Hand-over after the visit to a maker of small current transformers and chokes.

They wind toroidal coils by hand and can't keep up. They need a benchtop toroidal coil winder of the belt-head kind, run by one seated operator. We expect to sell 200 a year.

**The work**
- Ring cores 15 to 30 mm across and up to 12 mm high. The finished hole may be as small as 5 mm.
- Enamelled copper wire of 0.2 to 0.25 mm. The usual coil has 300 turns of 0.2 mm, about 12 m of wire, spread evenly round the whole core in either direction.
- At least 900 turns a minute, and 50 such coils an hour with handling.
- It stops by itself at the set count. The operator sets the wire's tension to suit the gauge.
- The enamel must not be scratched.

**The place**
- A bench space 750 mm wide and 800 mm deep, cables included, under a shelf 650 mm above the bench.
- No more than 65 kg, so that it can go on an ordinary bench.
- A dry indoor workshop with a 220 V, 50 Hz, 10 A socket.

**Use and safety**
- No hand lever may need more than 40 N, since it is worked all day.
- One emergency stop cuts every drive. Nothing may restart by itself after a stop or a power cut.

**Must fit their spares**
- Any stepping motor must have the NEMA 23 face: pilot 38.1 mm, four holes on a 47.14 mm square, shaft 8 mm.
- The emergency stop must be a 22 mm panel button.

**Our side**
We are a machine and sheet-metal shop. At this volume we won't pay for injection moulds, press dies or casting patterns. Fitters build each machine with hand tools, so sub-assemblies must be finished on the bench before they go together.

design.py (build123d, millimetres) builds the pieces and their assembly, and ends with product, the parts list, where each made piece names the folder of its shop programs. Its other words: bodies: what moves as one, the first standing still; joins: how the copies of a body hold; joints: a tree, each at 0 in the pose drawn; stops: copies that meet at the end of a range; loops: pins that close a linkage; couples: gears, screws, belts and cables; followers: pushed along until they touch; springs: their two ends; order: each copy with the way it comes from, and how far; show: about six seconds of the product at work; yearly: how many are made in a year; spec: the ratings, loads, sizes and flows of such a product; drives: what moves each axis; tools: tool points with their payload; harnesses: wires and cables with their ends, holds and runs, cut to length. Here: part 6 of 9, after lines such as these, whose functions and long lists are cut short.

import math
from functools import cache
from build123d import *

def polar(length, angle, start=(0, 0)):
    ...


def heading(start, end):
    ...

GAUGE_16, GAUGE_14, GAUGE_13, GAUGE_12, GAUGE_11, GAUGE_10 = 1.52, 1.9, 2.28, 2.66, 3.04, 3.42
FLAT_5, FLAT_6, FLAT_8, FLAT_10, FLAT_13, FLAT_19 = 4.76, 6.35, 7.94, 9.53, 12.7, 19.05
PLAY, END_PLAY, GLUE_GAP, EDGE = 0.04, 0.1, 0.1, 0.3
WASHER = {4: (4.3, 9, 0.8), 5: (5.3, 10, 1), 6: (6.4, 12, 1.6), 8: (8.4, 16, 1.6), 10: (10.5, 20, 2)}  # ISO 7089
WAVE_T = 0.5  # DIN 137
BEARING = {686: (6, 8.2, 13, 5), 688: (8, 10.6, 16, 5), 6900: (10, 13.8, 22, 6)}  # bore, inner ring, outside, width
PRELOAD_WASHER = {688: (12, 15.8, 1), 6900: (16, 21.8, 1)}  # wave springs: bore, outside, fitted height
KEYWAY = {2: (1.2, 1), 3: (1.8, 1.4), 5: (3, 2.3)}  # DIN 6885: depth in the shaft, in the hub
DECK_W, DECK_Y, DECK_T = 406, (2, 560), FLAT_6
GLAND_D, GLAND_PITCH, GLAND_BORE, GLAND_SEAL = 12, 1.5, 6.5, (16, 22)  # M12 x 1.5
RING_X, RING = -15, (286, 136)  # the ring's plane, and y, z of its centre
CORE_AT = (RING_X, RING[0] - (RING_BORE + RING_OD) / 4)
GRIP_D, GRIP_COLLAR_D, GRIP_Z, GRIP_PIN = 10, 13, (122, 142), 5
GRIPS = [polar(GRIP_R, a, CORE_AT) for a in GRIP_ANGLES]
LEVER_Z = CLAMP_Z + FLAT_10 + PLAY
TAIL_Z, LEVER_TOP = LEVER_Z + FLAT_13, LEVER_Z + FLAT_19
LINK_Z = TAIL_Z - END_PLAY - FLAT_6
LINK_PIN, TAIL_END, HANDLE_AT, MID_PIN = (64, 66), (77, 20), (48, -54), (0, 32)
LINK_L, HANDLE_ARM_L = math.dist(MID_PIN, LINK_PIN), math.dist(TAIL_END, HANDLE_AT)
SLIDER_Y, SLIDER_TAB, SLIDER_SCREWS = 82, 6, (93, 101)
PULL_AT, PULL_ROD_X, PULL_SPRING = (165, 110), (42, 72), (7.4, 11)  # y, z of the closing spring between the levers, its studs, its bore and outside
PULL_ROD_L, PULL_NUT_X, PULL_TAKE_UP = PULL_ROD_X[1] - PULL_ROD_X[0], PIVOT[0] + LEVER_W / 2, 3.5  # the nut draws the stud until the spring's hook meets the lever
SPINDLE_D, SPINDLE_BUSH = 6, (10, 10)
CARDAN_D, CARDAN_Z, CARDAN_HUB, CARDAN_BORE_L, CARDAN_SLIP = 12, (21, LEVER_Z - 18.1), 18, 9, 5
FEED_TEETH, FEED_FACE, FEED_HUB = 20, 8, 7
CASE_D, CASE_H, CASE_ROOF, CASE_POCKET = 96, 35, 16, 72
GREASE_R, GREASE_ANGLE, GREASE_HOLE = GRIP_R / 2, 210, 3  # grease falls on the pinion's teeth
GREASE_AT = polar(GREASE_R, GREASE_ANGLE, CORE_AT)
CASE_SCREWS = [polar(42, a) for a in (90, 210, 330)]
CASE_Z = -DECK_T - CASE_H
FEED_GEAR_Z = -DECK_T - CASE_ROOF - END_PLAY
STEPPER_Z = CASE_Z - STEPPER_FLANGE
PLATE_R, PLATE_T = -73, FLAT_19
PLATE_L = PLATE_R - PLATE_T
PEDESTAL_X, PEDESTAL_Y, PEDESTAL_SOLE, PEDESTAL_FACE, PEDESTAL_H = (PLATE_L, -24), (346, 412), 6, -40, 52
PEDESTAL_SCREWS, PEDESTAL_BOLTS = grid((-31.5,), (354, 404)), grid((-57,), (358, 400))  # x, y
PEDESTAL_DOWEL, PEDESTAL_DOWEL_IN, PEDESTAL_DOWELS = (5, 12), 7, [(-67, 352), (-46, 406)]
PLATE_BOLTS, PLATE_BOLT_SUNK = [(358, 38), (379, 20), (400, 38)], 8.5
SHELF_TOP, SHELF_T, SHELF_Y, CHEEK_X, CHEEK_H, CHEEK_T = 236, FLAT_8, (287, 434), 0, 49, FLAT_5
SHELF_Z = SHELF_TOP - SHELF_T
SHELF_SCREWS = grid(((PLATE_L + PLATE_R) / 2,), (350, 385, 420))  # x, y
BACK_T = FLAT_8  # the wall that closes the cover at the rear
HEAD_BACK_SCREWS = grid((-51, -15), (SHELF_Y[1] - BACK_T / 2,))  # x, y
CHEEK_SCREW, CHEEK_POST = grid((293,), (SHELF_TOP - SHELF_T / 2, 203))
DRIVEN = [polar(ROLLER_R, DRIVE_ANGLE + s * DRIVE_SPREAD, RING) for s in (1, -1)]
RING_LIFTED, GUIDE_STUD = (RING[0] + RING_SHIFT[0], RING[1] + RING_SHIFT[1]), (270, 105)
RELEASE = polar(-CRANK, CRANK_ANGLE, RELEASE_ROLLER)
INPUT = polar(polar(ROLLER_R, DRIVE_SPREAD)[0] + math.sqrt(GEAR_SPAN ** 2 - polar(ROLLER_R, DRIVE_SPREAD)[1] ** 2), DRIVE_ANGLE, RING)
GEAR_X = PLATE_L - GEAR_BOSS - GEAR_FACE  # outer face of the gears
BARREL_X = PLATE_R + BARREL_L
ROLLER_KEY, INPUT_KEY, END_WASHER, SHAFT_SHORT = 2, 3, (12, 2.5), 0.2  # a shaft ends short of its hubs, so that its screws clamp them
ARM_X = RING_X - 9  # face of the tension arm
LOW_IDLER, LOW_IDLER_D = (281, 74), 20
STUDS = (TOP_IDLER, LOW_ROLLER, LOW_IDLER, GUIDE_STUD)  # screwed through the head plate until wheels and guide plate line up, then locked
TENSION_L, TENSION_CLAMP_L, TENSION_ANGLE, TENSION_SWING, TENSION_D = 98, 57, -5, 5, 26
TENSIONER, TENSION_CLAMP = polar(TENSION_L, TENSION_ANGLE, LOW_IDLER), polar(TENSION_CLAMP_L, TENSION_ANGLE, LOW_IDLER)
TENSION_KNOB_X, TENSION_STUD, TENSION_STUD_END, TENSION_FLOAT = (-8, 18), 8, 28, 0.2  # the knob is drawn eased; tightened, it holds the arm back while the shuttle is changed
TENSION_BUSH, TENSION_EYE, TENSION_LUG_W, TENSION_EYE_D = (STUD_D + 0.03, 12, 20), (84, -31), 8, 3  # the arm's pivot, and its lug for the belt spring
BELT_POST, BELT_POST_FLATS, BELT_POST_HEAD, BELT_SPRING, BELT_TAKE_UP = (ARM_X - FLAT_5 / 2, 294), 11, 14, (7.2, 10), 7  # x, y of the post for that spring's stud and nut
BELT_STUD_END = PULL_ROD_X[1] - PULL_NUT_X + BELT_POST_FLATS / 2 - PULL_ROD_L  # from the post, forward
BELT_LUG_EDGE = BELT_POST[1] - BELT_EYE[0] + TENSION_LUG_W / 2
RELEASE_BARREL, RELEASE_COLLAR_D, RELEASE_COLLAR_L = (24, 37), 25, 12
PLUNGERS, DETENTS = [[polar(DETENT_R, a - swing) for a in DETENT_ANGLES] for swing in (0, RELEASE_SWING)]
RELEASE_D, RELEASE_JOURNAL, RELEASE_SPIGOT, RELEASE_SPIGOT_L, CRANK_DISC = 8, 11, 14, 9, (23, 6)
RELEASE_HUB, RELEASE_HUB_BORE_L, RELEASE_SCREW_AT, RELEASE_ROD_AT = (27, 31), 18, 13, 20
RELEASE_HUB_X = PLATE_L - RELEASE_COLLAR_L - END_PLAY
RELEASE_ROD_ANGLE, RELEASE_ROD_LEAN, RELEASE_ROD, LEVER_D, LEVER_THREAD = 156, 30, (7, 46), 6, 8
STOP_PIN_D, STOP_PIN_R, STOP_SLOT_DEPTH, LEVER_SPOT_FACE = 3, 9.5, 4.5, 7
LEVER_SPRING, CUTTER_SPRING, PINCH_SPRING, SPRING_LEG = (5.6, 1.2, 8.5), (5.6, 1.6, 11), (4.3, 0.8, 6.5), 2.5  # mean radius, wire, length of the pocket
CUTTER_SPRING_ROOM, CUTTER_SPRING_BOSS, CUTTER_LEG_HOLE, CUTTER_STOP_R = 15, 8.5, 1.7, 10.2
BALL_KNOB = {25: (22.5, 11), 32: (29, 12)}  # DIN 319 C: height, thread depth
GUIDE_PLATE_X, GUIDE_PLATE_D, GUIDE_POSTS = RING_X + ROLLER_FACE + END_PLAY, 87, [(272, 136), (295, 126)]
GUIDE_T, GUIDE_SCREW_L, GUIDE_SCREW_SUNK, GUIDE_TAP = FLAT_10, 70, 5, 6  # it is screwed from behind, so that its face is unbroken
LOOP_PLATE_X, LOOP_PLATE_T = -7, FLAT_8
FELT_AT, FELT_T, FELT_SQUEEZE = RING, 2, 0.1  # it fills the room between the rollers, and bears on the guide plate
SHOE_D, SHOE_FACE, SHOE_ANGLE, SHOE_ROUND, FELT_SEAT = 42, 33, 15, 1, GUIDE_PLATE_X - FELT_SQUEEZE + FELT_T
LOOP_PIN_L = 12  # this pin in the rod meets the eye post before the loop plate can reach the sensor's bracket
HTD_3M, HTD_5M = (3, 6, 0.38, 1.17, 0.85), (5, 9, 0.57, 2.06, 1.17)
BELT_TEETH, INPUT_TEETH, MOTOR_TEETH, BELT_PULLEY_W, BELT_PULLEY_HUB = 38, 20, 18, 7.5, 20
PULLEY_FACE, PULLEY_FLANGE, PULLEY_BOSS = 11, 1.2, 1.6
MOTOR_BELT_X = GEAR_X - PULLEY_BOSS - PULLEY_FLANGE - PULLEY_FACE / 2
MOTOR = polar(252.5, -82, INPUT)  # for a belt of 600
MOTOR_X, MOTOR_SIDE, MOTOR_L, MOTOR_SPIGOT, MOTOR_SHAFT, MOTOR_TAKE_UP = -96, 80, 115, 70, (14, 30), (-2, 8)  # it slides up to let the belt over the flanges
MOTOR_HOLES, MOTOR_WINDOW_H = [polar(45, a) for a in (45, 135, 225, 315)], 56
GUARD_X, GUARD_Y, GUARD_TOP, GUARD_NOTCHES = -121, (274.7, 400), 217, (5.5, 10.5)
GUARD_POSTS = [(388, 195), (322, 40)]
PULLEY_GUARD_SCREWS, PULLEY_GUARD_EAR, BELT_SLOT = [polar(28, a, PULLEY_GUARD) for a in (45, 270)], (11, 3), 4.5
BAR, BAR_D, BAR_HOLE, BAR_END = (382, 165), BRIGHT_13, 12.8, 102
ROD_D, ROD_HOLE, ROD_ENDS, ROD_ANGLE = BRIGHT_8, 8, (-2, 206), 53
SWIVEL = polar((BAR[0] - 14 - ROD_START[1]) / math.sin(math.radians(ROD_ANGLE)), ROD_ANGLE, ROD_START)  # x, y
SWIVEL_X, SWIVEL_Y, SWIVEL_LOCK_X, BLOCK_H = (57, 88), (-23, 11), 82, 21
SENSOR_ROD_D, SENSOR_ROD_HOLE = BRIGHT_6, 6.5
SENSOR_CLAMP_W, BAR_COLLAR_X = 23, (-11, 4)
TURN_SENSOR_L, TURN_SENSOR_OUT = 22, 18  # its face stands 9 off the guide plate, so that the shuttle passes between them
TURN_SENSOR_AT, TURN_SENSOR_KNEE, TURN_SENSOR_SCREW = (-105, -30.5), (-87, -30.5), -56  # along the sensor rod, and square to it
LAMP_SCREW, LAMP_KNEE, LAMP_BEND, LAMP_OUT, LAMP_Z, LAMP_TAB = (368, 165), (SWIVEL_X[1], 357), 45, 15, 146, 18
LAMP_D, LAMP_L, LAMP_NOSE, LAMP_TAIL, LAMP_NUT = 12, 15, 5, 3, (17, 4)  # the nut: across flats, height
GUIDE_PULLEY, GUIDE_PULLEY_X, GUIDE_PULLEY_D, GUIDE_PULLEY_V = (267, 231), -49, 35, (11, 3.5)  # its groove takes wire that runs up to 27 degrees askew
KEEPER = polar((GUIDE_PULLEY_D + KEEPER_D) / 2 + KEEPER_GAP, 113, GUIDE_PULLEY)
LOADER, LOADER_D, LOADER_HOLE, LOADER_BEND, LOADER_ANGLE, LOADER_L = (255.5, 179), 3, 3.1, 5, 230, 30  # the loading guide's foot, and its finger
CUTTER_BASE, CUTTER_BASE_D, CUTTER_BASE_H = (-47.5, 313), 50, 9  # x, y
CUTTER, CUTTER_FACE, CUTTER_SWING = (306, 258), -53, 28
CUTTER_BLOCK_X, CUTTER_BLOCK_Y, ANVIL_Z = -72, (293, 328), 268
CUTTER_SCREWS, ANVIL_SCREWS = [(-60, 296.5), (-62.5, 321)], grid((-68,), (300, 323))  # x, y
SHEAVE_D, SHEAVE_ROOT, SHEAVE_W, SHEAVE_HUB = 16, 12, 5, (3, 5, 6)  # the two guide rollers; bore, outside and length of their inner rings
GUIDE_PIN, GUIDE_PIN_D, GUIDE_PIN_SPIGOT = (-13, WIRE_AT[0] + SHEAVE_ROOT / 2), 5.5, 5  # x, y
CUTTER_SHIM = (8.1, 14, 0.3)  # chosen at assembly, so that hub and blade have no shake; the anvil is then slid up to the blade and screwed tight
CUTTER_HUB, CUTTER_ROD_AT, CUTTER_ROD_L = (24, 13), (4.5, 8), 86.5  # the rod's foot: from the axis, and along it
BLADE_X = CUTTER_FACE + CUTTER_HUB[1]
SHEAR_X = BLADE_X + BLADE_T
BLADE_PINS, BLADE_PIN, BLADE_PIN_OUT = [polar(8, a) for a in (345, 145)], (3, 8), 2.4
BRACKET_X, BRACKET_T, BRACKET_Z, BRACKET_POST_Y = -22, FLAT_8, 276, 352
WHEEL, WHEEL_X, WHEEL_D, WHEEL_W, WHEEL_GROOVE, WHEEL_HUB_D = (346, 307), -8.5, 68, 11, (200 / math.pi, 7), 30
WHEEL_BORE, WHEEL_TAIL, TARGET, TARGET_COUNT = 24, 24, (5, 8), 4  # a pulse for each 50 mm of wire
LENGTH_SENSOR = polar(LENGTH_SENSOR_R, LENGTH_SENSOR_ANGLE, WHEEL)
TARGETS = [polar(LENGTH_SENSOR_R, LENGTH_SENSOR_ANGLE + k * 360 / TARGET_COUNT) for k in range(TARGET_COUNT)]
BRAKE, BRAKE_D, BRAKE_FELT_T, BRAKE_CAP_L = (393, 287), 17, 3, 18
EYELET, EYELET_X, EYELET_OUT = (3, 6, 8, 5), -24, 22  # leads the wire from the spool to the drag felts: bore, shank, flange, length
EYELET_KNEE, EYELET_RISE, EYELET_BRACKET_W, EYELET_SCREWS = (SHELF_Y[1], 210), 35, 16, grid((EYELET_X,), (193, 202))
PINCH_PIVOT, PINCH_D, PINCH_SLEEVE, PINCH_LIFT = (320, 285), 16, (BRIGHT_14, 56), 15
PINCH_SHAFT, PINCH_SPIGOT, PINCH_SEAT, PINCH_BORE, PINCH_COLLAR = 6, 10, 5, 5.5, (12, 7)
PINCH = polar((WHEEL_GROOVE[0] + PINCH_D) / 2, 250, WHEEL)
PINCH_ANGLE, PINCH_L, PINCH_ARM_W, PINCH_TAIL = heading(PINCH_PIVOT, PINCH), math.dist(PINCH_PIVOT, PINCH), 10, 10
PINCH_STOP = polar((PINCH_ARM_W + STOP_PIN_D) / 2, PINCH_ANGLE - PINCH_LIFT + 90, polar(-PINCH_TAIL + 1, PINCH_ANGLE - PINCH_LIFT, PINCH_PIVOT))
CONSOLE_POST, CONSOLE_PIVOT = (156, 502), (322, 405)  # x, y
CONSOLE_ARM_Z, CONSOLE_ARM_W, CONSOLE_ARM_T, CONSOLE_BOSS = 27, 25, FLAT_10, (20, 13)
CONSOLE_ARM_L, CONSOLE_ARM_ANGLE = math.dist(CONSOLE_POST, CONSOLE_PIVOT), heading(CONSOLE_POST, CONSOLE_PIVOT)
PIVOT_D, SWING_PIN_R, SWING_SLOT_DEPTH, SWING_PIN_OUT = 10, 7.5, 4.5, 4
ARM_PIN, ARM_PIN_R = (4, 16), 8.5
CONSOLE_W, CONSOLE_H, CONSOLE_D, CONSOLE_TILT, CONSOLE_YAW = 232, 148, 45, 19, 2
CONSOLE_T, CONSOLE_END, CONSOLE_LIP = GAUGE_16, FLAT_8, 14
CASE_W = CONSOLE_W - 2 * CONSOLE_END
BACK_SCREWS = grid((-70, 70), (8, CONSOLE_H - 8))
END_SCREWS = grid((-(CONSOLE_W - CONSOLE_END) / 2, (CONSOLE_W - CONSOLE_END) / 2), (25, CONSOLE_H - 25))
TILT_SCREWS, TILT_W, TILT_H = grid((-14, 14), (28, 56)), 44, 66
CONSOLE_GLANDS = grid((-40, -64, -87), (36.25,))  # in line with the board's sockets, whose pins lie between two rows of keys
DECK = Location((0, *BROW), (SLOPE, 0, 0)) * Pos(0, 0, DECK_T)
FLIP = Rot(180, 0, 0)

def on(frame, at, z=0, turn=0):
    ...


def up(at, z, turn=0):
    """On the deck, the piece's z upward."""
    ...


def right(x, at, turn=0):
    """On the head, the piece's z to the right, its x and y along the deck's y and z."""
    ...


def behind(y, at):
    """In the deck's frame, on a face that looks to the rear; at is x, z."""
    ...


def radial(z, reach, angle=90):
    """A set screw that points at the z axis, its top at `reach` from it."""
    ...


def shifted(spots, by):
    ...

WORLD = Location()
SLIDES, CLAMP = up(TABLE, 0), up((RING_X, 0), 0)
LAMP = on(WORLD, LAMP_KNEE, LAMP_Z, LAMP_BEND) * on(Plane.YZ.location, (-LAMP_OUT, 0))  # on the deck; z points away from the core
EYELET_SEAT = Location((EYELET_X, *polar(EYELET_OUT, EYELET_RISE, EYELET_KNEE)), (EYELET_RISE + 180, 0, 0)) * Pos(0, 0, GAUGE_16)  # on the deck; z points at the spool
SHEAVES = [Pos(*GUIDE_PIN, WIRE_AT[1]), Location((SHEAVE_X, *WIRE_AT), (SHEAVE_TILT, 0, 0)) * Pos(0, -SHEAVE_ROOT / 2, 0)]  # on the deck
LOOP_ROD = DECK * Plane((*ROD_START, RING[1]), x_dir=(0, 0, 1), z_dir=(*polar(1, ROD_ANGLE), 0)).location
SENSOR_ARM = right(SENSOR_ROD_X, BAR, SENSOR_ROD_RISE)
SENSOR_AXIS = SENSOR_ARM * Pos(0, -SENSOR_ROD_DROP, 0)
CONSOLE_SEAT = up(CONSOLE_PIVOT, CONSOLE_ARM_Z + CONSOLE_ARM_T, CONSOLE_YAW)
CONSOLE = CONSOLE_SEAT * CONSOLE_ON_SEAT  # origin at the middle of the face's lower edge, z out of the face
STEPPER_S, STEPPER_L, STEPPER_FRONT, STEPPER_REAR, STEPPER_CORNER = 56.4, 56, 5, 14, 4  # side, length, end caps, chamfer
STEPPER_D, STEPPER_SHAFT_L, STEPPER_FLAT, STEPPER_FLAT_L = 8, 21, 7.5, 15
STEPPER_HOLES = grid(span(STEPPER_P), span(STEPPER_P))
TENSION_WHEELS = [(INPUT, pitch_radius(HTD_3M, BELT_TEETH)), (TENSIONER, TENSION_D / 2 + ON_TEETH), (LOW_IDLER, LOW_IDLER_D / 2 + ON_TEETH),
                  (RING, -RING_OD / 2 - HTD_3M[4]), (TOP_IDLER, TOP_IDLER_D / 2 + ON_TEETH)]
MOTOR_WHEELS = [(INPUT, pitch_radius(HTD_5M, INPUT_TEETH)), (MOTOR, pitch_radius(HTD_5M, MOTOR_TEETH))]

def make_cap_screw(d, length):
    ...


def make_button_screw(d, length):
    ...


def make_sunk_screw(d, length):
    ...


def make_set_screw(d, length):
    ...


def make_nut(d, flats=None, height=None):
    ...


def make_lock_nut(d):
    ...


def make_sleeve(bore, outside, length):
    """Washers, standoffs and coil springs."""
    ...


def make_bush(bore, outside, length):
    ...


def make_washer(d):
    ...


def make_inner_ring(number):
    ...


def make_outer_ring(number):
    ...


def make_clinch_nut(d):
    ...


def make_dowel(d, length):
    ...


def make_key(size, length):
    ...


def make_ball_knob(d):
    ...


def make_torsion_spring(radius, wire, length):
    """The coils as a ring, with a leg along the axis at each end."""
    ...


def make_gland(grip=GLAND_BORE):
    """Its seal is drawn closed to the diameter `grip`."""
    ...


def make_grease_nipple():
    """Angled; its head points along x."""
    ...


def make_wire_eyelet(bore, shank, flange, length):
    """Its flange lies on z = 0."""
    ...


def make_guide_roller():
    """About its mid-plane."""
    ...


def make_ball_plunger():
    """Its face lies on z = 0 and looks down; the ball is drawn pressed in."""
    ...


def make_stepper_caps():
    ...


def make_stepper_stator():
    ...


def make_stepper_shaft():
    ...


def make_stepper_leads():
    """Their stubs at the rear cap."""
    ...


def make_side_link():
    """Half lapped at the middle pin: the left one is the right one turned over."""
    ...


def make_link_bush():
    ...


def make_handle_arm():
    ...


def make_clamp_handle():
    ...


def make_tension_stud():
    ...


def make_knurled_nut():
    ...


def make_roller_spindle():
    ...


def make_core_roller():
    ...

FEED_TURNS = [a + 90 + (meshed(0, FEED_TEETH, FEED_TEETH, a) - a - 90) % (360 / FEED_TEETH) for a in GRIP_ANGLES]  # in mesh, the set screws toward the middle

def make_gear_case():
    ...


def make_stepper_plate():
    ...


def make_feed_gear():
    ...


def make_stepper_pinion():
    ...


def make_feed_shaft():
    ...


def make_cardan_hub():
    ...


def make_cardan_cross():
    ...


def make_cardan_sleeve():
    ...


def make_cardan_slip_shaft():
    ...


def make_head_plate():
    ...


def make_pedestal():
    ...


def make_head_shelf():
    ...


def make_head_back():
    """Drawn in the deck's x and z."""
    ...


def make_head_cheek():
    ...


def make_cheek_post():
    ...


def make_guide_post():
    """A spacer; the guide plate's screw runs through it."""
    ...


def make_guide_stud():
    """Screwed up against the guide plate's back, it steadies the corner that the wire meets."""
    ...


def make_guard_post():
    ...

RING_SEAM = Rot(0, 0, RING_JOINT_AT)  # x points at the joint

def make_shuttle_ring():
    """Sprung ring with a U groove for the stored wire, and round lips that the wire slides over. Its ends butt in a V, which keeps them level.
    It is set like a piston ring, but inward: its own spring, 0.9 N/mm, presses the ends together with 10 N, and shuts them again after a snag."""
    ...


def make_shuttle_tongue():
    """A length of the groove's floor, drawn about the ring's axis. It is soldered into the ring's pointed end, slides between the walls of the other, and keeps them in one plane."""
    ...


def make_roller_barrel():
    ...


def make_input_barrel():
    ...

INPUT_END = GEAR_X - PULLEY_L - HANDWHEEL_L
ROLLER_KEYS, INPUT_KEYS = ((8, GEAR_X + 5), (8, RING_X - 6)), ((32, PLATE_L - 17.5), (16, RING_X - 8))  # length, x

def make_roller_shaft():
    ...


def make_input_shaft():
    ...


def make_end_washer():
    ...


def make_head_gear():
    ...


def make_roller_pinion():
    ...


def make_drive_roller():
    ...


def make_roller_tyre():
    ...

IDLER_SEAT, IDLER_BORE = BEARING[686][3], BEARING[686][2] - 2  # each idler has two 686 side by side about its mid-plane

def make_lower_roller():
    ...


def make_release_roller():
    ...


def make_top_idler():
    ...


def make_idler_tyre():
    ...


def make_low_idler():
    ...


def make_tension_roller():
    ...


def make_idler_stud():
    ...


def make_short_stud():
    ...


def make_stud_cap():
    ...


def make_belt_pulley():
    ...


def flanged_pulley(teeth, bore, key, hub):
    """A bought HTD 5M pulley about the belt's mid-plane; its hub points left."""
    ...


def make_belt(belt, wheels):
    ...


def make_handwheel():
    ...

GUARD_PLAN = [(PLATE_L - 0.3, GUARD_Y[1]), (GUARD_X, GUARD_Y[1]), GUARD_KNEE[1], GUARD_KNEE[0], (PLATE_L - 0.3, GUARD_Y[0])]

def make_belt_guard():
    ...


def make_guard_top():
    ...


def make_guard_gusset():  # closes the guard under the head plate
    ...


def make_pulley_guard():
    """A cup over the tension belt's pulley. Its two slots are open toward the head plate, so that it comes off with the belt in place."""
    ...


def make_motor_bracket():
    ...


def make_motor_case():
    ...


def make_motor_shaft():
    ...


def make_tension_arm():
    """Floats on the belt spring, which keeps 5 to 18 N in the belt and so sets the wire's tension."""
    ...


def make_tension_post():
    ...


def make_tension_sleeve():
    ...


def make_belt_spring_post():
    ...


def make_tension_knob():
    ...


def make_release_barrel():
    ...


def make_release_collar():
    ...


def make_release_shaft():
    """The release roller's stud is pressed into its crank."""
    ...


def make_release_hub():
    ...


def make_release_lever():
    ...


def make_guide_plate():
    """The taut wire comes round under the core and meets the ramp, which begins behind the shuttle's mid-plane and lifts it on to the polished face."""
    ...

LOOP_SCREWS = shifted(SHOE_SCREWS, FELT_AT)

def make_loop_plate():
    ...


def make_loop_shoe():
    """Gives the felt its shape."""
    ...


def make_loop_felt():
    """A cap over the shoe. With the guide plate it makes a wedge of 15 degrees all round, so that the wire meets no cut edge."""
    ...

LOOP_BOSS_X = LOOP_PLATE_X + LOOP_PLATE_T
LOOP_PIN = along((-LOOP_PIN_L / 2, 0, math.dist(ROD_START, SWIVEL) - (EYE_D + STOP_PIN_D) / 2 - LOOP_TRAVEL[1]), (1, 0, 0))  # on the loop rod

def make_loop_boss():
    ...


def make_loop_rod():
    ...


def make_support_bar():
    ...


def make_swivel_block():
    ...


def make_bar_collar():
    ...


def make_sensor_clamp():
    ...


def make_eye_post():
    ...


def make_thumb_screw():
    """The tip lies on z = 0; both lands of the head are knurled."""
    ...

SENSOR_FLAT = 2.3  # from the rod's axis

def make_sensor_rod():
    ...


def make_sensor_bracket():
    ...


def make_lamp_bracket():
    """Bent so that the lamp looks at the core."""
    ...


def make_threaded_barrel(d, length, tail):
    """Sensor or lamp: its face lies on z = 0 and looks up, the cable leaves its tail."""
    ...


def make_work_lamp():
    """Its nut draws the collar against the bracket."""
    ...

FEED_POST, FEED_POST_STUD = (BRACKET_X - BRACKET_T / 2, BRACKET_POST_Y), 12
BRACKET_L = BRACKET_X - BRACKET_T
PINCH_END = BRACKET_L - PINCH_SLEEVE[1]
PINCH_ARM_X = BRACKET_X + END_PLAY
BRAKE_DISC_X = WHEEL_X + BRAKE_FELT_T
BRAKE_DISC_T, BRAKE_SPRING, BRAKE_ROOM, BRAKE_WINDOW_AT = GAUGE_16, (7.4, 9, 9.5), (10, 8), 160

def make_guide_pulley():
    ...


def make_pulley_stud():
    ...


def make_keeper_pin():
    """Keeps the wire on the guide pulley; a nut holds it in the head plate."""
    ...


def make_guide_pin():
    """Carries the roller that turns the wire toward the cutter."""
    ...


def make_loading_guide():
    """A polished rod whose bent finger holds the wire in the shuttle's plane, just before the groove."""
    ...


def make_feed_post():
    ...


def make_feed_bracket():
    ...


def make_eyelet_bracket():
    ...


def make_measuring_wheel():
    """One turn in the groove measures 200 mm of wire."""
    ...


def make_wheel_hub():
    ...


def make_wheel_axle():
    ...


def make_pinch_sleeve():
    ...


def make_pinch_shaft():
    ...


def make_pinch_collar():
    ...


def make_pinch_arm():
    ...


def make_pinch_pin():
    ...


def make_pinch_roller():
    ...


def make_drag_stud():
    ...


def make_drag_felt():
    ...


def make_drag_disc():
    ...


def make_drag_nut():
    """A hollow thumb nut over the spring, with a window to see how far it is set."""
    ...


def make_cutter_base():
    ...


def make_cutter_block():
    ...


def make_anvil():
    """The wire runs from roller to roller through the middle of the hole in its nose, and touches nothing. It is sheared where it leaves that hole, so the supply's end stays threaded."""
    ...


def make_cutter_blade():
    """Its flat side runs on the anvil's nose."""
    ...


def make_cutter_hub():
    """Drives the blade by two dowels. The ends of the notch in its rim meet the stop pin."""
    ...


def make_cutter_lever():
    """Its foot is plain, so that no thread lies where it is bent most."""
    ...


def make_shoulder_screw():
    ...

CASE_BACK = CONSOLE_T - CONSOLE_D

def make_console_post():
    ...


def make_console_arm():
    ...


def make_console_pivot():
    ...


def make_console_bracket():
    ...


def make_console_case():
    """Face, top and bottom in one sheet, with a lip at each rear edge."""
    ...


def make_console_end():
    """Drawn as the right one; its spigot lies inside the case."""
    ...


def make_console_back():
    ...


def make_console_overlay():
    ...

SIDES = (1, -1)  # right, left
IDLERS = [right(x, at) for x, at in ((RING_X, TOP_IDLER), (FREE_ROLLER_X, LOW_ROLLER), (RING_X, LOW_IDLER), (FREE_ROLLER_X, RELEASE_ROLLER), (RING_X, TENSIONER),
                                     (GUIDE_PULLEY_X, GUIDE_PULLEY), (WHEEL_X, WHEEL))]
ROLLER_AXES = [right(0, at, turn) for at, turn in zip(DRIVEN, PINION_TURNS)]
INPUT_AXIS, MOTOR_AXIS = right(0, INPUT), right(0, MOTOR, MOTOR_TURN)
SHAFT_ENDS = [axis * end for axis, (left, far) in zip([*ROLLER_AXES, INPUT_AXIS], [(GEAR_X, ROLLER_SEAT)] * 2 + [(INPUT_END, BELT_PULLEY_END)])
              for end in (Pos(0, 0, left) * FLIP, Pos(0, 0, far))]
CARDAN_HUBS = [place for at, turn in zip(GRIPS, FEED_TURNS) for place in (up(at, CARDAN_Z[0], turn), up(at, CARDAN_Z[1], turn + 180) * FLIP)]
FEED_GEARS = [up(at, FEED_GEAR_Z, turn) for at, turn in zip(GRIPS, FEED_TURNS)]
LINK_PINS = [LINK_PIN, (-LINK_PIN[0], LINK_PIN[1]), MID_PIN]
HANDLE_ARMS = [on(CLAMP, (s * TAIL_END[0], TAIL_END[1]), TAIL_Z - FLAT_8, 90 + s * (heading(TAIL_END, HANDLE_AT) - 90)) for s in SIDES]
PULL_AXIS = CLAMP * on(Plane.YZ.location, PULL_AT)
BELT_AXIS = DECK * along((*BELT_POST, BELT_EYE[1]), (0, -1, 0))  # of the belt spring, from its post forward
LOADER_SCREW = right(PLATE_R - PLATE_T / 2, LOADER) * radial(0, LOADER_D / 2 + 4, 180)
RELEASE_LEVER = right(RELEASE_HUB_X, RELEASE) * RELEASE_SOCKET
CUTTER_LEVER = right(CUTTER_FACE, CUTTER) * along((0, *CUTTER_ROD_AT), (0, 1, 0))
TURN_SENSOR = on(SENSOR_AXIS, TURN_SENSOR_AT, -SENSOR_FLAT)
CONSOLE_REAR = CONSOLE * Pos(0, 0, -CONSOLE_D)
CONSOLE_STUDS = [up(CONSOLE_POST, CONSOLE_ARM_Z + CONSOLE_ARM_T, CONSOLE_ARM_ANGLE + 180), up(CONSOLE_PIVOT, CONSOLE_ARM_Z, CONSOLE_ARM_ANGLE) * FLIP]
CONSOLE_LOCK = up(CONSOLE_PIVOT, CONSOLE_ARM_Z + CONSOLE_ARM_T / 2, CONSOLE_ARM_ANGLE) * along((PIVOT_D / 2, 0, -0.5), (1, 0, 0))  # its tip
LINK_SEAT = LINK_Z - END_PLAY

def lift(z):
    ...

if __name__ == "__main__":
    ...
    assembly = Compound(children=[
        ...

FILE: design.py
        *[on(CLAMP, (0, y), LEVER_TOP) * make_sunk_screw(3, 12) for y in SLIDER_SCREWS],  # Middle link screw
        *[on(CLAMP, MID_PIN, LINK_Z + FLAT_6 / 2, heading(MID_PIN, at)) * over * make_side_link() for at, over in zip(LINK_PINS, (FLIP, WORLD))],  # Side link
        *[on(CLAMP, at, LINK_SEAT) * make_link_bush() for at in LINK_PINS],  # Link bush
        *[on(CLAMP, at, z) * make_washer(6) for z in (LEVER_TOP, LINK_SEAT - WASHER[6][2]) for at in LINK_PINS],  # Link washer
        *[on(CLAMP, at, LEVER_TOP + WASHER[6][2]) * make_cap_screw(6, 20) for at in LINK_PINS],  # Link screw
        *[on(CLAMP, at, LINK_SEAT - WASHER[6][2]) * FLIP * make_nut(6, 10, 3.2) for at in LINK_PINS],  # Link nut
        *[arm * make_handle_arm() for arm in HANDLE_ARMS],  # Handle arm
        *[arm * lift(FLAT_8 + FLAT_6) * make_washer(6) for arm in HANDLE_ARMS],  # Handle arm washer
        *[arm * lift(FLAT_8 + FLAT_6 + WASHER[6][2]) * make_cap_screw(6, 16) for arm in HANDLE_ARMS],  # Handle arm screw
        *[arm * Pos(HANDLE_ARM_L, 0) * make_clamp_handle() for arm in HANDLE_ARMS],  # Clamp handle
        PULL_AXIS * lift(-PULL_ROD_X[0]) * make_sleeve(*PULL_SPRING, 2 * PULL_ROD_X[0]),  # Clamp spring-1
        PULL_AXIS * lift(PULL_ROD_X[0]) * make_tension_stud(),  # Tension stud-1
        PULL_AXIS * lift(PULL_NUT_X) * make_knurled_nut(),  # Knurled nut-1
        PULL_AXIS * FLIP * lift(PULL_ROD_X[0]) * make_tension_stud(),  # Tension stud-2
        PULL_AXIS * FLIP * lift(PULL_NUT_X) * make_nut(5),  # Spring anchor nut-1
        *[up(at, TAIL_Z - SPINDLE_BUSH[1]) * make_bush(SPINDLE_D, *SPINDLE_BUSH) for at in GRIPS],  # Spindle bush
        *[up(at, LEVER_Z, turn) * make_roller_spindle() for at, turn in zip(GRIPS, FEED_TURNS)],  # Roller spindle
        *[up(at, GRIP_Z[0]) * make_core_roller() for at in GRIPS],  # Core roller

        up(CORE_AT, CASE_Z) * make_gear_case(),  # Gear case-1
        up(GREASE_AT, 0, GREASE_ANGLE) * make_grease_nipple(),  # Grease nipple-1
        up(CORE_AT, STEPPER_Z) * make_stepper_plate(),  # Stepper plate-1
        *[up(at, STEPPER_Z) * FLIP * make_cap_screw(5, 45) for at in shifted(CASE_SCREWS, CORE_AT)],  # Gear case screw
        up(CORE_AT, STEPPER_Z) * make_stepper_caps(),  # Stepper motor caps-1
        up(CORE_AT, STEPPER_Z) * make_stepper_stator(),  # Stepper motor stator-1
        up(CORE_AT, STEPPER_Z) * make_stepper_shaft(),  # Stepper motor shaft-1
        up(CORE_AT, STEPPER_Z) * make_stepper_leads(),  # Stepper motor leads-1
        *[up(at, STEPPER_Z - STEPPER_FRONT) * FLIP * make_cap_screw(4, 10) for at in shifted(STEPPER_HOLES, CORE_AT)],  # Stepper screw
        up(CORE_AT, FEED_GEAR_Z) * make_stepper_pinion(),  # Stepper pinion-1
        up(CORE_AT, FEED_GEAR_Z) * radial(-FEED_FACE - FEED_HUB / 2, STEPPER_FLAT - STEPPER_D / 2 + 4) * make_set_screw(3, 4),  # Pinion set screw-1
        *[up(at, -DECK_T - CASE_ROOF) * make_bush(SPINDLE_D, SPINDLE_BUSH[0], CASE_ROOF) for at in GRIPS],  # Feed bush
        *[up(at, 0, turn) * make_feed_shaft() for at, turn in zip(GRIPS, FEED_TURNS)],  # Feed shaft
        *[gear * make_feed_gear() for gear in FEED_GEARS],  # Feed gear
        *[gear * radial(-FEED_FACE - FEED_HUB / 2, SPINDLE_D / 2 + 3.5) * make_set_screw(3, 4) for gear in FEED_GEARS],  # Feed gear set screw
        *[hub * make_cardan_hub() for hub in CARDAN_HUBS],  # Cardan hub
        *[hub * radial(CARDAN_BORE_L / 2 - CARDAN_HUB, SPINDLE_D / 2 + 2.5) * make_set_screw(3, 3) for hub in CARDAN_HUBS],  # Cardan set screw
        *[hub * make_cardan_cross() for hub in CARDAN_HUBS],  # Cardan cross
        *[up(at, CARDAN_Z[0], turn) * make_cardan_sleeve() for at, turn in zip(GRIPS, FEED_TURNS)],  # Cardan sleeve
        *[up(at, CARDAN_Z[1], turn) * make_cardan_slip_shaft() for at, turn in zip(GRIPS, FEED_TURNS)],  # Cardan slip shaft

        DECK * make_pedestal(),  # Pedestal-1
        *[up(at, PEDESTAL_SOLE) * make_cap_screw(6, 12) for at in PEDESTAL_SCREWS],  # Pedestal screw
        *[up(at, -DECK_T) * make_dowel(*PEDESTAL_DOWEL) for at in PEDESTAL_DOWELS],  # Pedestal dowel
        *[up(at, -DECK_T - FLAT_5) * FLIP * make_cap_screw(8, 25) for at in PEDESTAL_BOLTS],  # Pedestal bolt
        right(0, (0, 0)) * make_head_plate(),  # Head plate-1
        *[right(PLATE_L + PLATE_BOLT_SUNK, at) * FLIP * make_cap_screw(8, 25) for at in PLATE_BOLTS],  # Head plate bolt
        right(RING_X, RING) * make_shuttle_ring(),  # Shuttle ring-1
        right(RING_X, RING) * RING_SEAM * make_shuttle_tongue(),  # Shuttle tongue-1
        *[right(PLATE_R, at) * make_roller_barrel() for at in DRIVEN],  # Roller barrel
        *[right(x, at) * make_outer_ring(688) for at in DRIVEN for x in (PLATE_L, BARREL_X - BEARING[688][3])],  # Roller bearing outer ring
        *[right(x, at) * make_inner_ring(688) for at in DRIVEN for x in (PLATE_L, BARREL_X - BEARING[688][3])],  # Roller bearing inner ring
        *[right(PLATE_L + BEARING[688][3], at) * make_sleeve(*PRELOAD_WASHER[688]) for at in DRIVEN],  # Roller wave washer
        *[axis * make_roller_shaft() for axis in ROLLER_AXES],  # Roller shaft
        *[axis * Pos(4 - KEYWAY[ROLLER_KEY][0], 0, x) * Plane.YZ.location * make_key(ROLLER_KEY, length) for axis in ROLLER_AXES for length, x in ROLLER_KEYS],  # Roller key
        *[axis * lift(GEAR_X) * make_roller_pinion() for axis in ROLLER_AXES],  # Roller pinion
        *[axis * lift(RING_X) * make_drive_roller() for axis in ROLLER_AXES],  # Drive roller
        *[axis * lift(RING_X) * make_roller_tyre() for axis in ROLLER_AXES],  # Roller tyre
        right(PLATE_R, INPUT) * make_input_barrel(),  # Input barrel-1
        *[right(x, INPUT) * make_outer_ring(6900) for x in (PLATE_L, BARREL_X - BEARING[6900][3])],  # Input bearing outer ring
        *[right(x, INPUT) * make_inner_ring(6900) for x in (PLATE_L, BARREL_X - BEARING[6900][3])],  # Input bearing inner ring
        right(PLATE_L + BEARING[6900][3], INPUT) * make_sleeve(*PRELOAD_WASHER[6900]),  # Input wave washer-1
        INPUT_AXIS * make_input_shaft(),  # Input shaft-1
        INPUT_AXIS * Pos(5 - KEYWAY[INPUT_KEY][0], 0, INPUT_KEYS[0][1]) * Plane.YZ.location * make_key(INPUT_KEY, INPUT_KEYS[0][0]),  # Gear key-1
        INPUT_AXIS * Pos(5 - KEYWAY[INPUT_KEY][0], 0, INPUT_KEYS[1][1]) * Plane.YZ.location * make_key(INPUT_KEY, INPUT_KEYS[1][0]),  # Pulley key-1
        right(GEAR_X, INPUT) * make_head_gear(),  # Head gear-1
        right(MOTOR_BELT_X, INPUT) * flanged_pulley(INPUT_TEETH, 10, INPUT_KEY, 0),  # Input pulley-1
        right(INPUT_END, INPUT) * make_handwheel(),  # Handwheel-1
        right(RING_X, INPUT) * make_belt_pulley(),  # Belt pulley-1
        *[end * make_end_washer() for end in SHAFT_ENDS],  # End washer
        *[end * lift(END_WASHER[1]) * make_sunk_screw(3, 10) for end in SHAFT_ENDS],  # Shaft end screw
        DECK * make_motor_bracket(),  # Motor bracket-1
        right(MOTOR_X, MOTOR, 180) * make_motor_case(),  # Head motor case-1
        MOTOR_AXIS * lift(MOTOR_X) * make_motor_shaft(),  # Head motor shaft-1
        *[right(MOTOR_X - FLAT_5, at) * FLIP * make_washer(6) for at in shifted(MOTOR_HOLES, MOTOR)],  # Motor washer
        *[right(MOTOR_X - FLAT_5 - WASHER[6][2], at) * FLIP * make_cap_screw(6, 16) for at in shifted(MOTOR_HOLES, MOTOR)],  # Motor screw
        MOTOR_AXIS * lift(MOTOR_BELT_X) * flanged_pulley(MOTOR_TEETH, MOTOR_SHAFT[0], 5, 9),  # Motor pulley-1
        MOTOR_AXIS * radial(MOTOR_BELT_X - PULLEY_FACE / 2 - PULLEY_FLANGE - 4.5, MOTOR_SHAFT[0] / 2 + 4, 180) * make_set_screw(4, 4),  # Pulley set screw-1
        right(MOTOR_BELT_X, (0, 0)) * make_belt(HTD_5M, MOTOR_WHEELS),  # Motor belt-1
        *[right(PLATE_L, at) * FLIP * make_guard_post() for at in GUARD_POSTS],  # Guard post
        DECK * make_belt_guard(),  # Belt guard-1
        up((0, 0), GUARD_TOP) * make_guard_top(),  # Guard top-1
        right(GUARD_PLAN[0][0] - GAUGE_16, (0, 0)) * make_guard_gusset(),  # Guard gusset-1
        *[right(GUARD_X, at) * FLIP * make_button_screw(4, 8) for at in GUARD_POSTS],  # Guard screw
        right(0, (0, 0)) * make_pulley_guard(),  # Pulley guard-1
        *[right(PLATE_R + PULLEY_GUARD_EAR[1], at) * make_button_screw(4, 8) for at in PULLEY_GUARD_SCREWS],  # Pulley guard screw

        *[place * make_idler_stud() for place in IDLERS[:3]],  # Idler stud
        right(0, GUIDE_STUD) * make_guide_stud(),  # Guide stud-1
        *[right(PLATE_R, at, 30) * make_nut(8) for at in STUDS],  # Stud nut
        *[right(PLATE_L, at) * FLIP * make_stud_cap() for at in STUDS],  # Stud cap
        *[place * make_short_stud() for place in IDLERS[3:5]],  # Short stud
        *[place * lift(z) * make_outer_ring(686) for z in (-IDLER_SEAT, 0) for place in IDLERS],  # Idler bearing outer ring
        *[place * lift(z) * make_inner_ring(686) for z in (-IDLER_SEAT, 0) for place in IDLERS],  # Idler bearing inner ring
        *[place * lift(IDLER_SEAT) * make_button_screw(4, 8) for place in IDLERS],  # Idler screw
        IDLERS[0] * make_top_idler(),  # Top idler-1
        IDLERS[0] * make_idler_tyre(),  # Idler tyre-1
        IDLERS[1] * make_lower_roller(),  # Lower roller-1
        IDLERS[2] * make_low_idler(),  # Low idler-1
        IDLERS[3] * make_release_roller(),  # Release roller-1
        IDLERS[4] * make_tension_roller(),  # Tension roller-1
        right(RING_X, (0, 0)) * make_belt(HTD_3M, TENSION_WHEELS),  # Tension belt-1
        right(ARM_X - FLAT_5, LOW_IDLER, TENSION_ANGLE) * make_tension_arm(),  # Tension arm-1
        right(0, TENSION_CLAMP) * make_tension_post(),  # Tension post-1
        right(ARM_X, TENSION_CLAMP) * make_tension_sleeve(),  # Tension sleeve-1
        right(TENSION_KNOB_X[0], TENSION_CLAMP) * make_tension_knob(),  # Tension knob-1
        right(ARM_X - TENSION_BUSH[2], LOW_IDLER) * make_bush(*TENSION_BUSH),  # Tension arm bush-1
        up(BELT_POST, 0, 90) * make_belt_spring_post(),  # Belt spring post-1
        up(BELT_POST, -DECK_T) * FLIP * make_cap_screw(5, 16),  # Spring post screw-1
        BELT_AXIS * lift(BELT_STUD_END) * make_tension_stud(),  # Tension stud-3
        BELT_AXIS * lift(BELT_POST_FLATS / 2) * make_knurled_nut(),  # Knurled nut-2
        BELT_AXIS * lift(BELT_LUG_EDGE) * make_sleeve(*BELT_SPRING, BELT_STUD_END - BELT_LUG_EDGE),  # Belt spring-1

        right(PLATE_R, RELEASE) * make_release_barrel(),  # Release barrel-1
        right(PLATE_L, RELEASE) * make_release_collar(),  # Release collar-1
        *[right(PLATE_L - RELEASE_COLLAR_L, at) * make_ball_plunger() for at in shifted(PLUNGERS, RELEASE)],  # Ball plunger
        right(0, RELEASE) * make_release_shaft(),  # Release shaft-1
        right(RELEASE_HUB_X, RELEASE) * make_release_hub(),  # Release hub-1
        right(RELEASE_HUB_X, RELEASE) * radial(-RELEASE_SCREW_AT, RELEASE_D / 2 + 5.5, 270) * make_set_screw(4, 6),  # Release set screw-1
        right(PLATE_L - RELEASE_COLLAR_L - 4, polar(STOP_PIN_R, 270, RELEASE)) * make_dowel(STOP_PIN_D, 10),  # Release stop pin-1
        right(RELEASE_HUB_X - LEVER_SPRING[2], RELEASE) * make_torsion_spring(*LEVER_SPRING),  # Lever spring-1
        RELEASE_LEVER * lift(RELEASE_ROD[0]) * make_release_lever(),  # Release lever-1
        RELEASE_LEVER * lift(RELEASE_ROD[1] - BALL_KNOB[32][1]) * make_ball_knob(32),  # Release ball knob-1

        *[right(PLATE_R, at) * make_guide_post() for at in GUIDE_POSTS],  # Guide post
        right(GUIDE_PLATE_X, (0, 0)) * make_guide_plate(),  # Guide plate-1
        *[right(PLATE_L + GUIDE_SCREW_SUNK, at) * FLIP * make_cap_screw(4, GUIDE_SCREW_L) for at in GUIDE_POSTS],  # Guide plate screw
        right(LOOP_PLATE_X, (0, 0)) * make_loop_plate(),  # Loop plate-1
        right(LOOP_PLATE_X, FELT_AT) * FLIP * make_loop_shoe(),  # Loop shoe-1
        right(LOOP_PLATE_X, FELT_AT) * FLIP * make_loop_felt(),  # Loop felt-1
        right(LOOP_BOSS_X, RING) * make_loop_boss(),  # Loop boss-1
        *[right(FELT_SEAT, at) * FLIP * make_sunk_screw(3, 16) for at in LOOP_SCREWS],  # Loop plate screw
        LOOP_ROD * make_loop_rod(),  # Loop rod-1
        LOOP_ROD * LOOP_PIN * make_dowel(STOP_PIN_D, LOOP_PIN_L),  # Loop stop pin-1
        right(0, BAR) * make_support_bar(),  # Support bar-1
        right(0, BAR) * make_bar_collar(),  # Bar collar-1
        SENSOR_ARM * make_sensor_clamp(),  # Sensor clamp-1
        right(0, BAR) * make_swivel_block(),  # Swivel block-1
        *[place * radial(0, BAR_D / 2 + 6) * make_set_screw(5, 6) for place in (right(sum(BAR_COLLAR_X) / 2, BAR), SENSOR_ARM)],  # Bar set screw
        right(SWIVEL_LOCK_X, BAR) * radial(0, BAR_D / 2 + 5) * make_cap_screw(4, 5),  # Swivel lock screw-1
        up(SWIVEL, 0, ROD_ANGLE) * make_eye_post(),  # Eye post-1
        up(SWIVEL, BAR[1] + BLOCK_H / 2) * make_cap_screw(6, 30),  # Swivel screw-1
        up(SWIVEL, RING[1] - ROD_D / 2) * make_thumb_screw(),  # Thumb screw-1
        SENSOR_AXIS * Rot(0, 90, 0) * make_sensor_rod(),  # Sensor rod-1
        SENSOR_AXIS * radial(0, SENSOR_ROD_D / 2 + 10, 270) * make_cap_screw(5, 10),  # Sensor rod screw-1
        SENSOR_AXIS * lift(-SENSOR_FLAT) * make_sensor_bracket(),  # Sensor bracket-1
        on(SENSOR_AXIS, (TURN_SENSOR_SCREW, 0), -SENSOR_FLAT - GAUGE_13) * FLIP * make_button_screw(3, 8),  # Sensor bracket screw-1
        TURN_SENSOR * lift(-TURN_SENSOR_OUT) * FLIP * make_threaded_barrel(6, TURN_SENSOR_L, 4),  # Turn sensor-1
        *[TURN_SENSOR * lift(z) * make_nut(6, 9, 2) for z in (-GAUGE_13 - 2, 0)],  # Turn sensor nut
        DECK * make_lamp_bracket(),  # Lamp bracket-1
        right(SWIVEL_X[1] + GAUGE_13, LAMP_SCREW) * make_button_screw(4, 8),  # Lamp bracket screw-1
        DECK * LAMP * lift(-LAMP_NOSE) * FLIP * make_work_lamp(),  # Work lamp-1
        DECK * LAMP * lift(-LAMP_NUT[1]) * make_nut(LAMP_D, *LAMP_NUT),  # Lamp nut-1

        DECK * make_head_shelf(),  # Head shelf-1
        *[up(at, SHELF_TOP) * make_sunk_screw(5, 16) for at in SHELF_SCREWS],  # Shelf screw
        DECK * Plane.XZ.offset(BACK_T / 2 - SHELF_Y[1]).location * make_head_back(),  # Head back-1
        *[up(at, SHELF_TOP) * make_sunk_screw(3, 16) for at in HEAD_BACK_SCREWS],  # Head back screw
        DECK * make_eyelet_bracket(),  # Eyelet bracket-1
        *[DECK * behind(SHELF_Y[1] + GAUGE_16, at) * make_button_screw(3, 8) for at in EYELET_SCREWS],  # Eyelet bracket screw
        DECK * EYELET_SEAT * make_wire_eyelet(*EYELET),  # Wire eyelet-1
        right(PLATE_R, CHEEK_POST) * make_cheek_post(),  # Cheek post-1
        right(CHEEK_X, (0, 0)) * make_head_cheek(),  # Head cheek-1
        *[right(CHEEK_X, at) * make_sunk_screw(3, 12) for at in (CHEEK_SCREW, CHEEK_POST)],  # Cheek screw
        right(GUIDE_PULLEY_X, GUIDE_PULLEY) * make_pulley_stud(),  # Pulley stud-1
        IDLERS[5] * make_guide_pulley(),  # Guide pulley-1
        right(PLATE_R, KEEPER) * make_keeper_pin(),  # Keeper pin-1
        right(PLATE_L, KEEPER) * FLIP * make_nut(5),  # Keeper nut-1
        up(GUIDE_PIN, SHELF_TOP) * make_guide_pin(),  # Guide pin-1
        right(0, LOADER, LOADER_ANGLE) * make_loading_guide(),  # Loading guide-1
        LOADER_SCREW * make_set_screw(3, 4),  # Loading guide screw-1
        up(FEED_POST, SHELF_TOP) * make_feed_post(),  # Feed post-1
        up(FEED_POST, SHELF_Z) * FLIP * make_cap_screw(5, 16),  # Feed post screw-1
        right(BRACKET_X, (0, 0)) * make_feed_bracket(),  # Feed bracket-1
        IDLERS[6] * make_wheel_axle(),  # Wheel axle-1

        right(BRACKET_L, WHEEL) * FLIP * make_nut(6),  # Wheel axle nut-1
        IDLERS[6] * make_wheel_hub(),  # Wheel hub-1
        IDLERS[6] * make_measuring_wheel(),  # Measuring wheel-1
        *[right(WHEEL_X - WHEEL_W / 2, at) * make_dowel(*TARGET) for at in shifted(TARGETS, WHEEL)],  # Wheel target
        right(WHEEL_X - WHEEL_W / 2 - 1, LENGTH_SENSOR) * make_threaded_barrel(8, 38, 5),  # Length sensor-1
        right(BRACKET_X, LENGTH_SENSOR) * make_nut(8, 11, 3),  # Length sensor nut-1
        right(BRACKET_X, LENGTH_SENSOR) * radial(-BRACKET_T / 2, 4 + 8) * make_cap_screw(3, 8),  # Sensor lock screw-1
        right(BRACKET_L, PINCH_PIVOT) * make_pinch_sleeve(),  # Pinch sleeve-1
        right(0, PINCH_PIVOT) * make_pinch_shaft(),  # Pinch shaft-1
        right(PINCH_END, PINCH_PIVOT) * make_torsion_spring(*PINCH_SPRING),  # Pinch spring-1
        right(PINCH_END, PINCH_PIVOT) * make_pinch_collar(),  # Pinch collar-1
        right(PINCH_END, PINCH_PIVOT) * radial(-PINCH_COLLAR[1] / 2, (PINCH_SHAFT - PLAY) / 2 + 3) * make_set_screw(3, 3),  # Pinch set screw-1
        right(PINCH_ARM_X, PINCH_PIVOT, PINCH_ANGLE) * make_pinch_arm(),  # Pinch arm-1
        right(BRACKET_X - 20.5, PINCH_STOP) * FLIP * make_cap_screw(STOP_PIN_D, 25),  # Pinch stop screw-1
        right(BRACKET_L, PINCH_STOP) * FLIP * make_nut(STOP_PIN_D),  # Pinch stop nut-1
        right(0, PINCH) * make_pinch_pin(),  # Pinch pin-1
        right(WHEEL_X, PINCH) * make_pinch_roller(),  # Pinch roller-1
        right(0, BRAKE) * make_drag_stud(),  # Drag stud-1
        *[right(x, BRAKE) * make_drag_felt() for x in (WHEEL_X - BRAKE_FELT_T, WHEEL_X)],  # Drag felt
        right(BRAKE_DISC_X, BRAKE) * make_drag_disc(),  # Drag disc-1
        right(BRAKE_DISC_X + BRAKE_DISC_T, BRAKE) * make_sleeve(*BRAKE_SPRING),  # Drag spring-1
        right(BRAKE_DISC_X + BRAKE_DISC_T + BRAKE_SPRING[2] - BRAKE_ROOM[1], BRAKE) * make_drag_nut(),  # Drag nut-1

        up(CUTTER_BASE, SHELF_TOP) * make_cutter_base(),  # Cutter base-1
        DECK * make_cutter_block(),  # Cutter block-1
        *[up(at, SHELF_Z) * FLIP * make_cap_screw(4, 25) for at in CUTTER_SCREWS],  # Cutter block screw
        up((0, 0), ANVIL_Z) * make_anvil(),  # Anvil-1
        *[up(at, ANVIL_Z + FLAT_6) * make_button_screw(3, 12) for at in ANVIL_SCREWS],  # Anvil screw
        *[DECK * place * make_guide_roller() for place in SHEAVES],  # Guide roller
        *[DECK * place * lift(-SHEAVE_HUB[2] / 2) * make_sleeve(*SHEAVE_HUB) for place in SHEAVES],  # Guide roller inner ring
        *[DECK * place * lift(SHEAVE_HUB[2] / 2) * make_button_screw(3, 12) for place in SHEAVES],  # Guide roller screw
        right(CUTTER_FACE - CUTTER_SPRING[2], CUTTER) * make_torsion_spring(*CUTTER_SPRING),  # Cutter spring-1
        right(CUTTER_FACE - 5.5, polar(CUTTER_STOP_R, 270, CUTTER)) * make_dowel(STOP_PIN_D, 8),  # Cutter stop pin-1
        right(BLADE_X, CUTTER) * make_cutter_blade(),  # Cutter blade-1
        right(CUTTER_FACE, CUTTER) * make_cutter_hub(),  # Cutter hub-1
        right(SHEAR_X, CUTTER) * make_sleeve(*CUTTER_SHIM),  # Cutter shim-1
        *[right(BLADE_X + BLADE_PIN_OUT - BLADE_PIN[1], at) * make_dowel(*BLADE_PIN) for at in shifted(BLADE_PINS, CUTTER)],  # Blade dowel
        right(CUTTER_FACE, CUTTER) * make_shoulder_screw(),  # Cutter pivot screw-1
        CUTTER_LEVER * make_cutter_lever(),  # Cutter lever-1
        CUTTER_LEVER * lift(CUTTER_ROD_L - BALL_KNOB[25][1]) * make_ball_knob(25),  # Cutter ball knob-1

        up(CONSOLE_POST, 0, CONSOLE_ARM_ANGLE) * make_console_post(),  # Console post-1
        up(CONSOLE_POST, -DECK_T) * FLIP * make_cap_screw(8, 20),  # Console post bolt-1
        up(CONSOLE_POST, CONSOLE_ARM_Z, CONSOLE_ARM_ANGLE) * make_console_arm(),  # Console arm-1
        up(CONSOLE_PIVOT, CONSOLE_ARM_Z + CONSOLE_ARM_T, CONSOLE_ARM_ANGLE) * make_console_pivot(),  # Console pivot-1
        CONSOLE_STUDS[0] * Pos(-ARM_PIN_R, 0, SWING_PIN_OUT - CONSOLE_ARM_T) * FLIP * make_dowel(*ARM_PIN),  # Arm stop pin-1
        CONSOLE_STUDS[1] * Pos(-SWING_PIN_R, 0, SWING_PIN_OUT - CONSOLE_ARM_T) * FLIP * make_dowel(STOP_PIN_D, 10),  # Swing stop pin-1
        *[stud * make_sleeve(*WASHER[10][:2], WAVE_T) for stud in CONSOLE_STUDS],  # Wave washer
        *[stud * lift(WAVE_T) * make_washer(10) for stud in CONSOLE_STUDS],  # Pivot washer
        *[stud * lift(WAVE_T + WASHER[10][2]) * make_lock_nut(10) for stud in CONSOLE_STUDS],  # Pivot nut
        CONSOLE_LOCK * lift(8) * make_cap_screw(6, 8),  # Console lock screw-1
        CONSOLE_SEAT * make_console_bracket(),  # Console bracket-1
        CONSOLE * make_console_case(),  # Console case-1
        *[on(CONSOLE, (s * CASE_W / 2, CONSOLE_H / 2), 0, 90 - 90 * s) * make_console_end() for s in SIDES],  # Console end
        CONSOLE_REAR * make_console_back(),  # Console back-1
        CONSOLE * make_console_overlay(),  # Console overlay-1
        *[on(CONSOLE, at, CASE_BACK + CONSOLE_T) * make_clinch_nut(3) for at in BACK_SCREWS],  # Case clinch nut
        *[on(CONSOLE_REAR, at) * FLIP * make_button_screw(3, 8) for at in BACK_SCREWS + END_SCREWS],  # Console back screw
        *[on(CONSOLE, at, CASE_BACK) * make_clinch_nut(4) for at in TILT_SCREWS],  # Back clinch nut
        *[on(CONSOLE_REAR, at, -GAUGE_11) * FLIP * make_button_screw(4, 8) for at in TILT_SCREWS],  # Console bracket screw
        *[on(CONSOLE_REAR, at) * FLIP * make_gland() for at in CONSOLE_GLANDS],  # Cable gland
        *[on(CONSOLE, at, CASE_BACK) * make_nut(GLAND_D, 15, 3) for at in CONSOLE_GLANDS],  # Gland nut
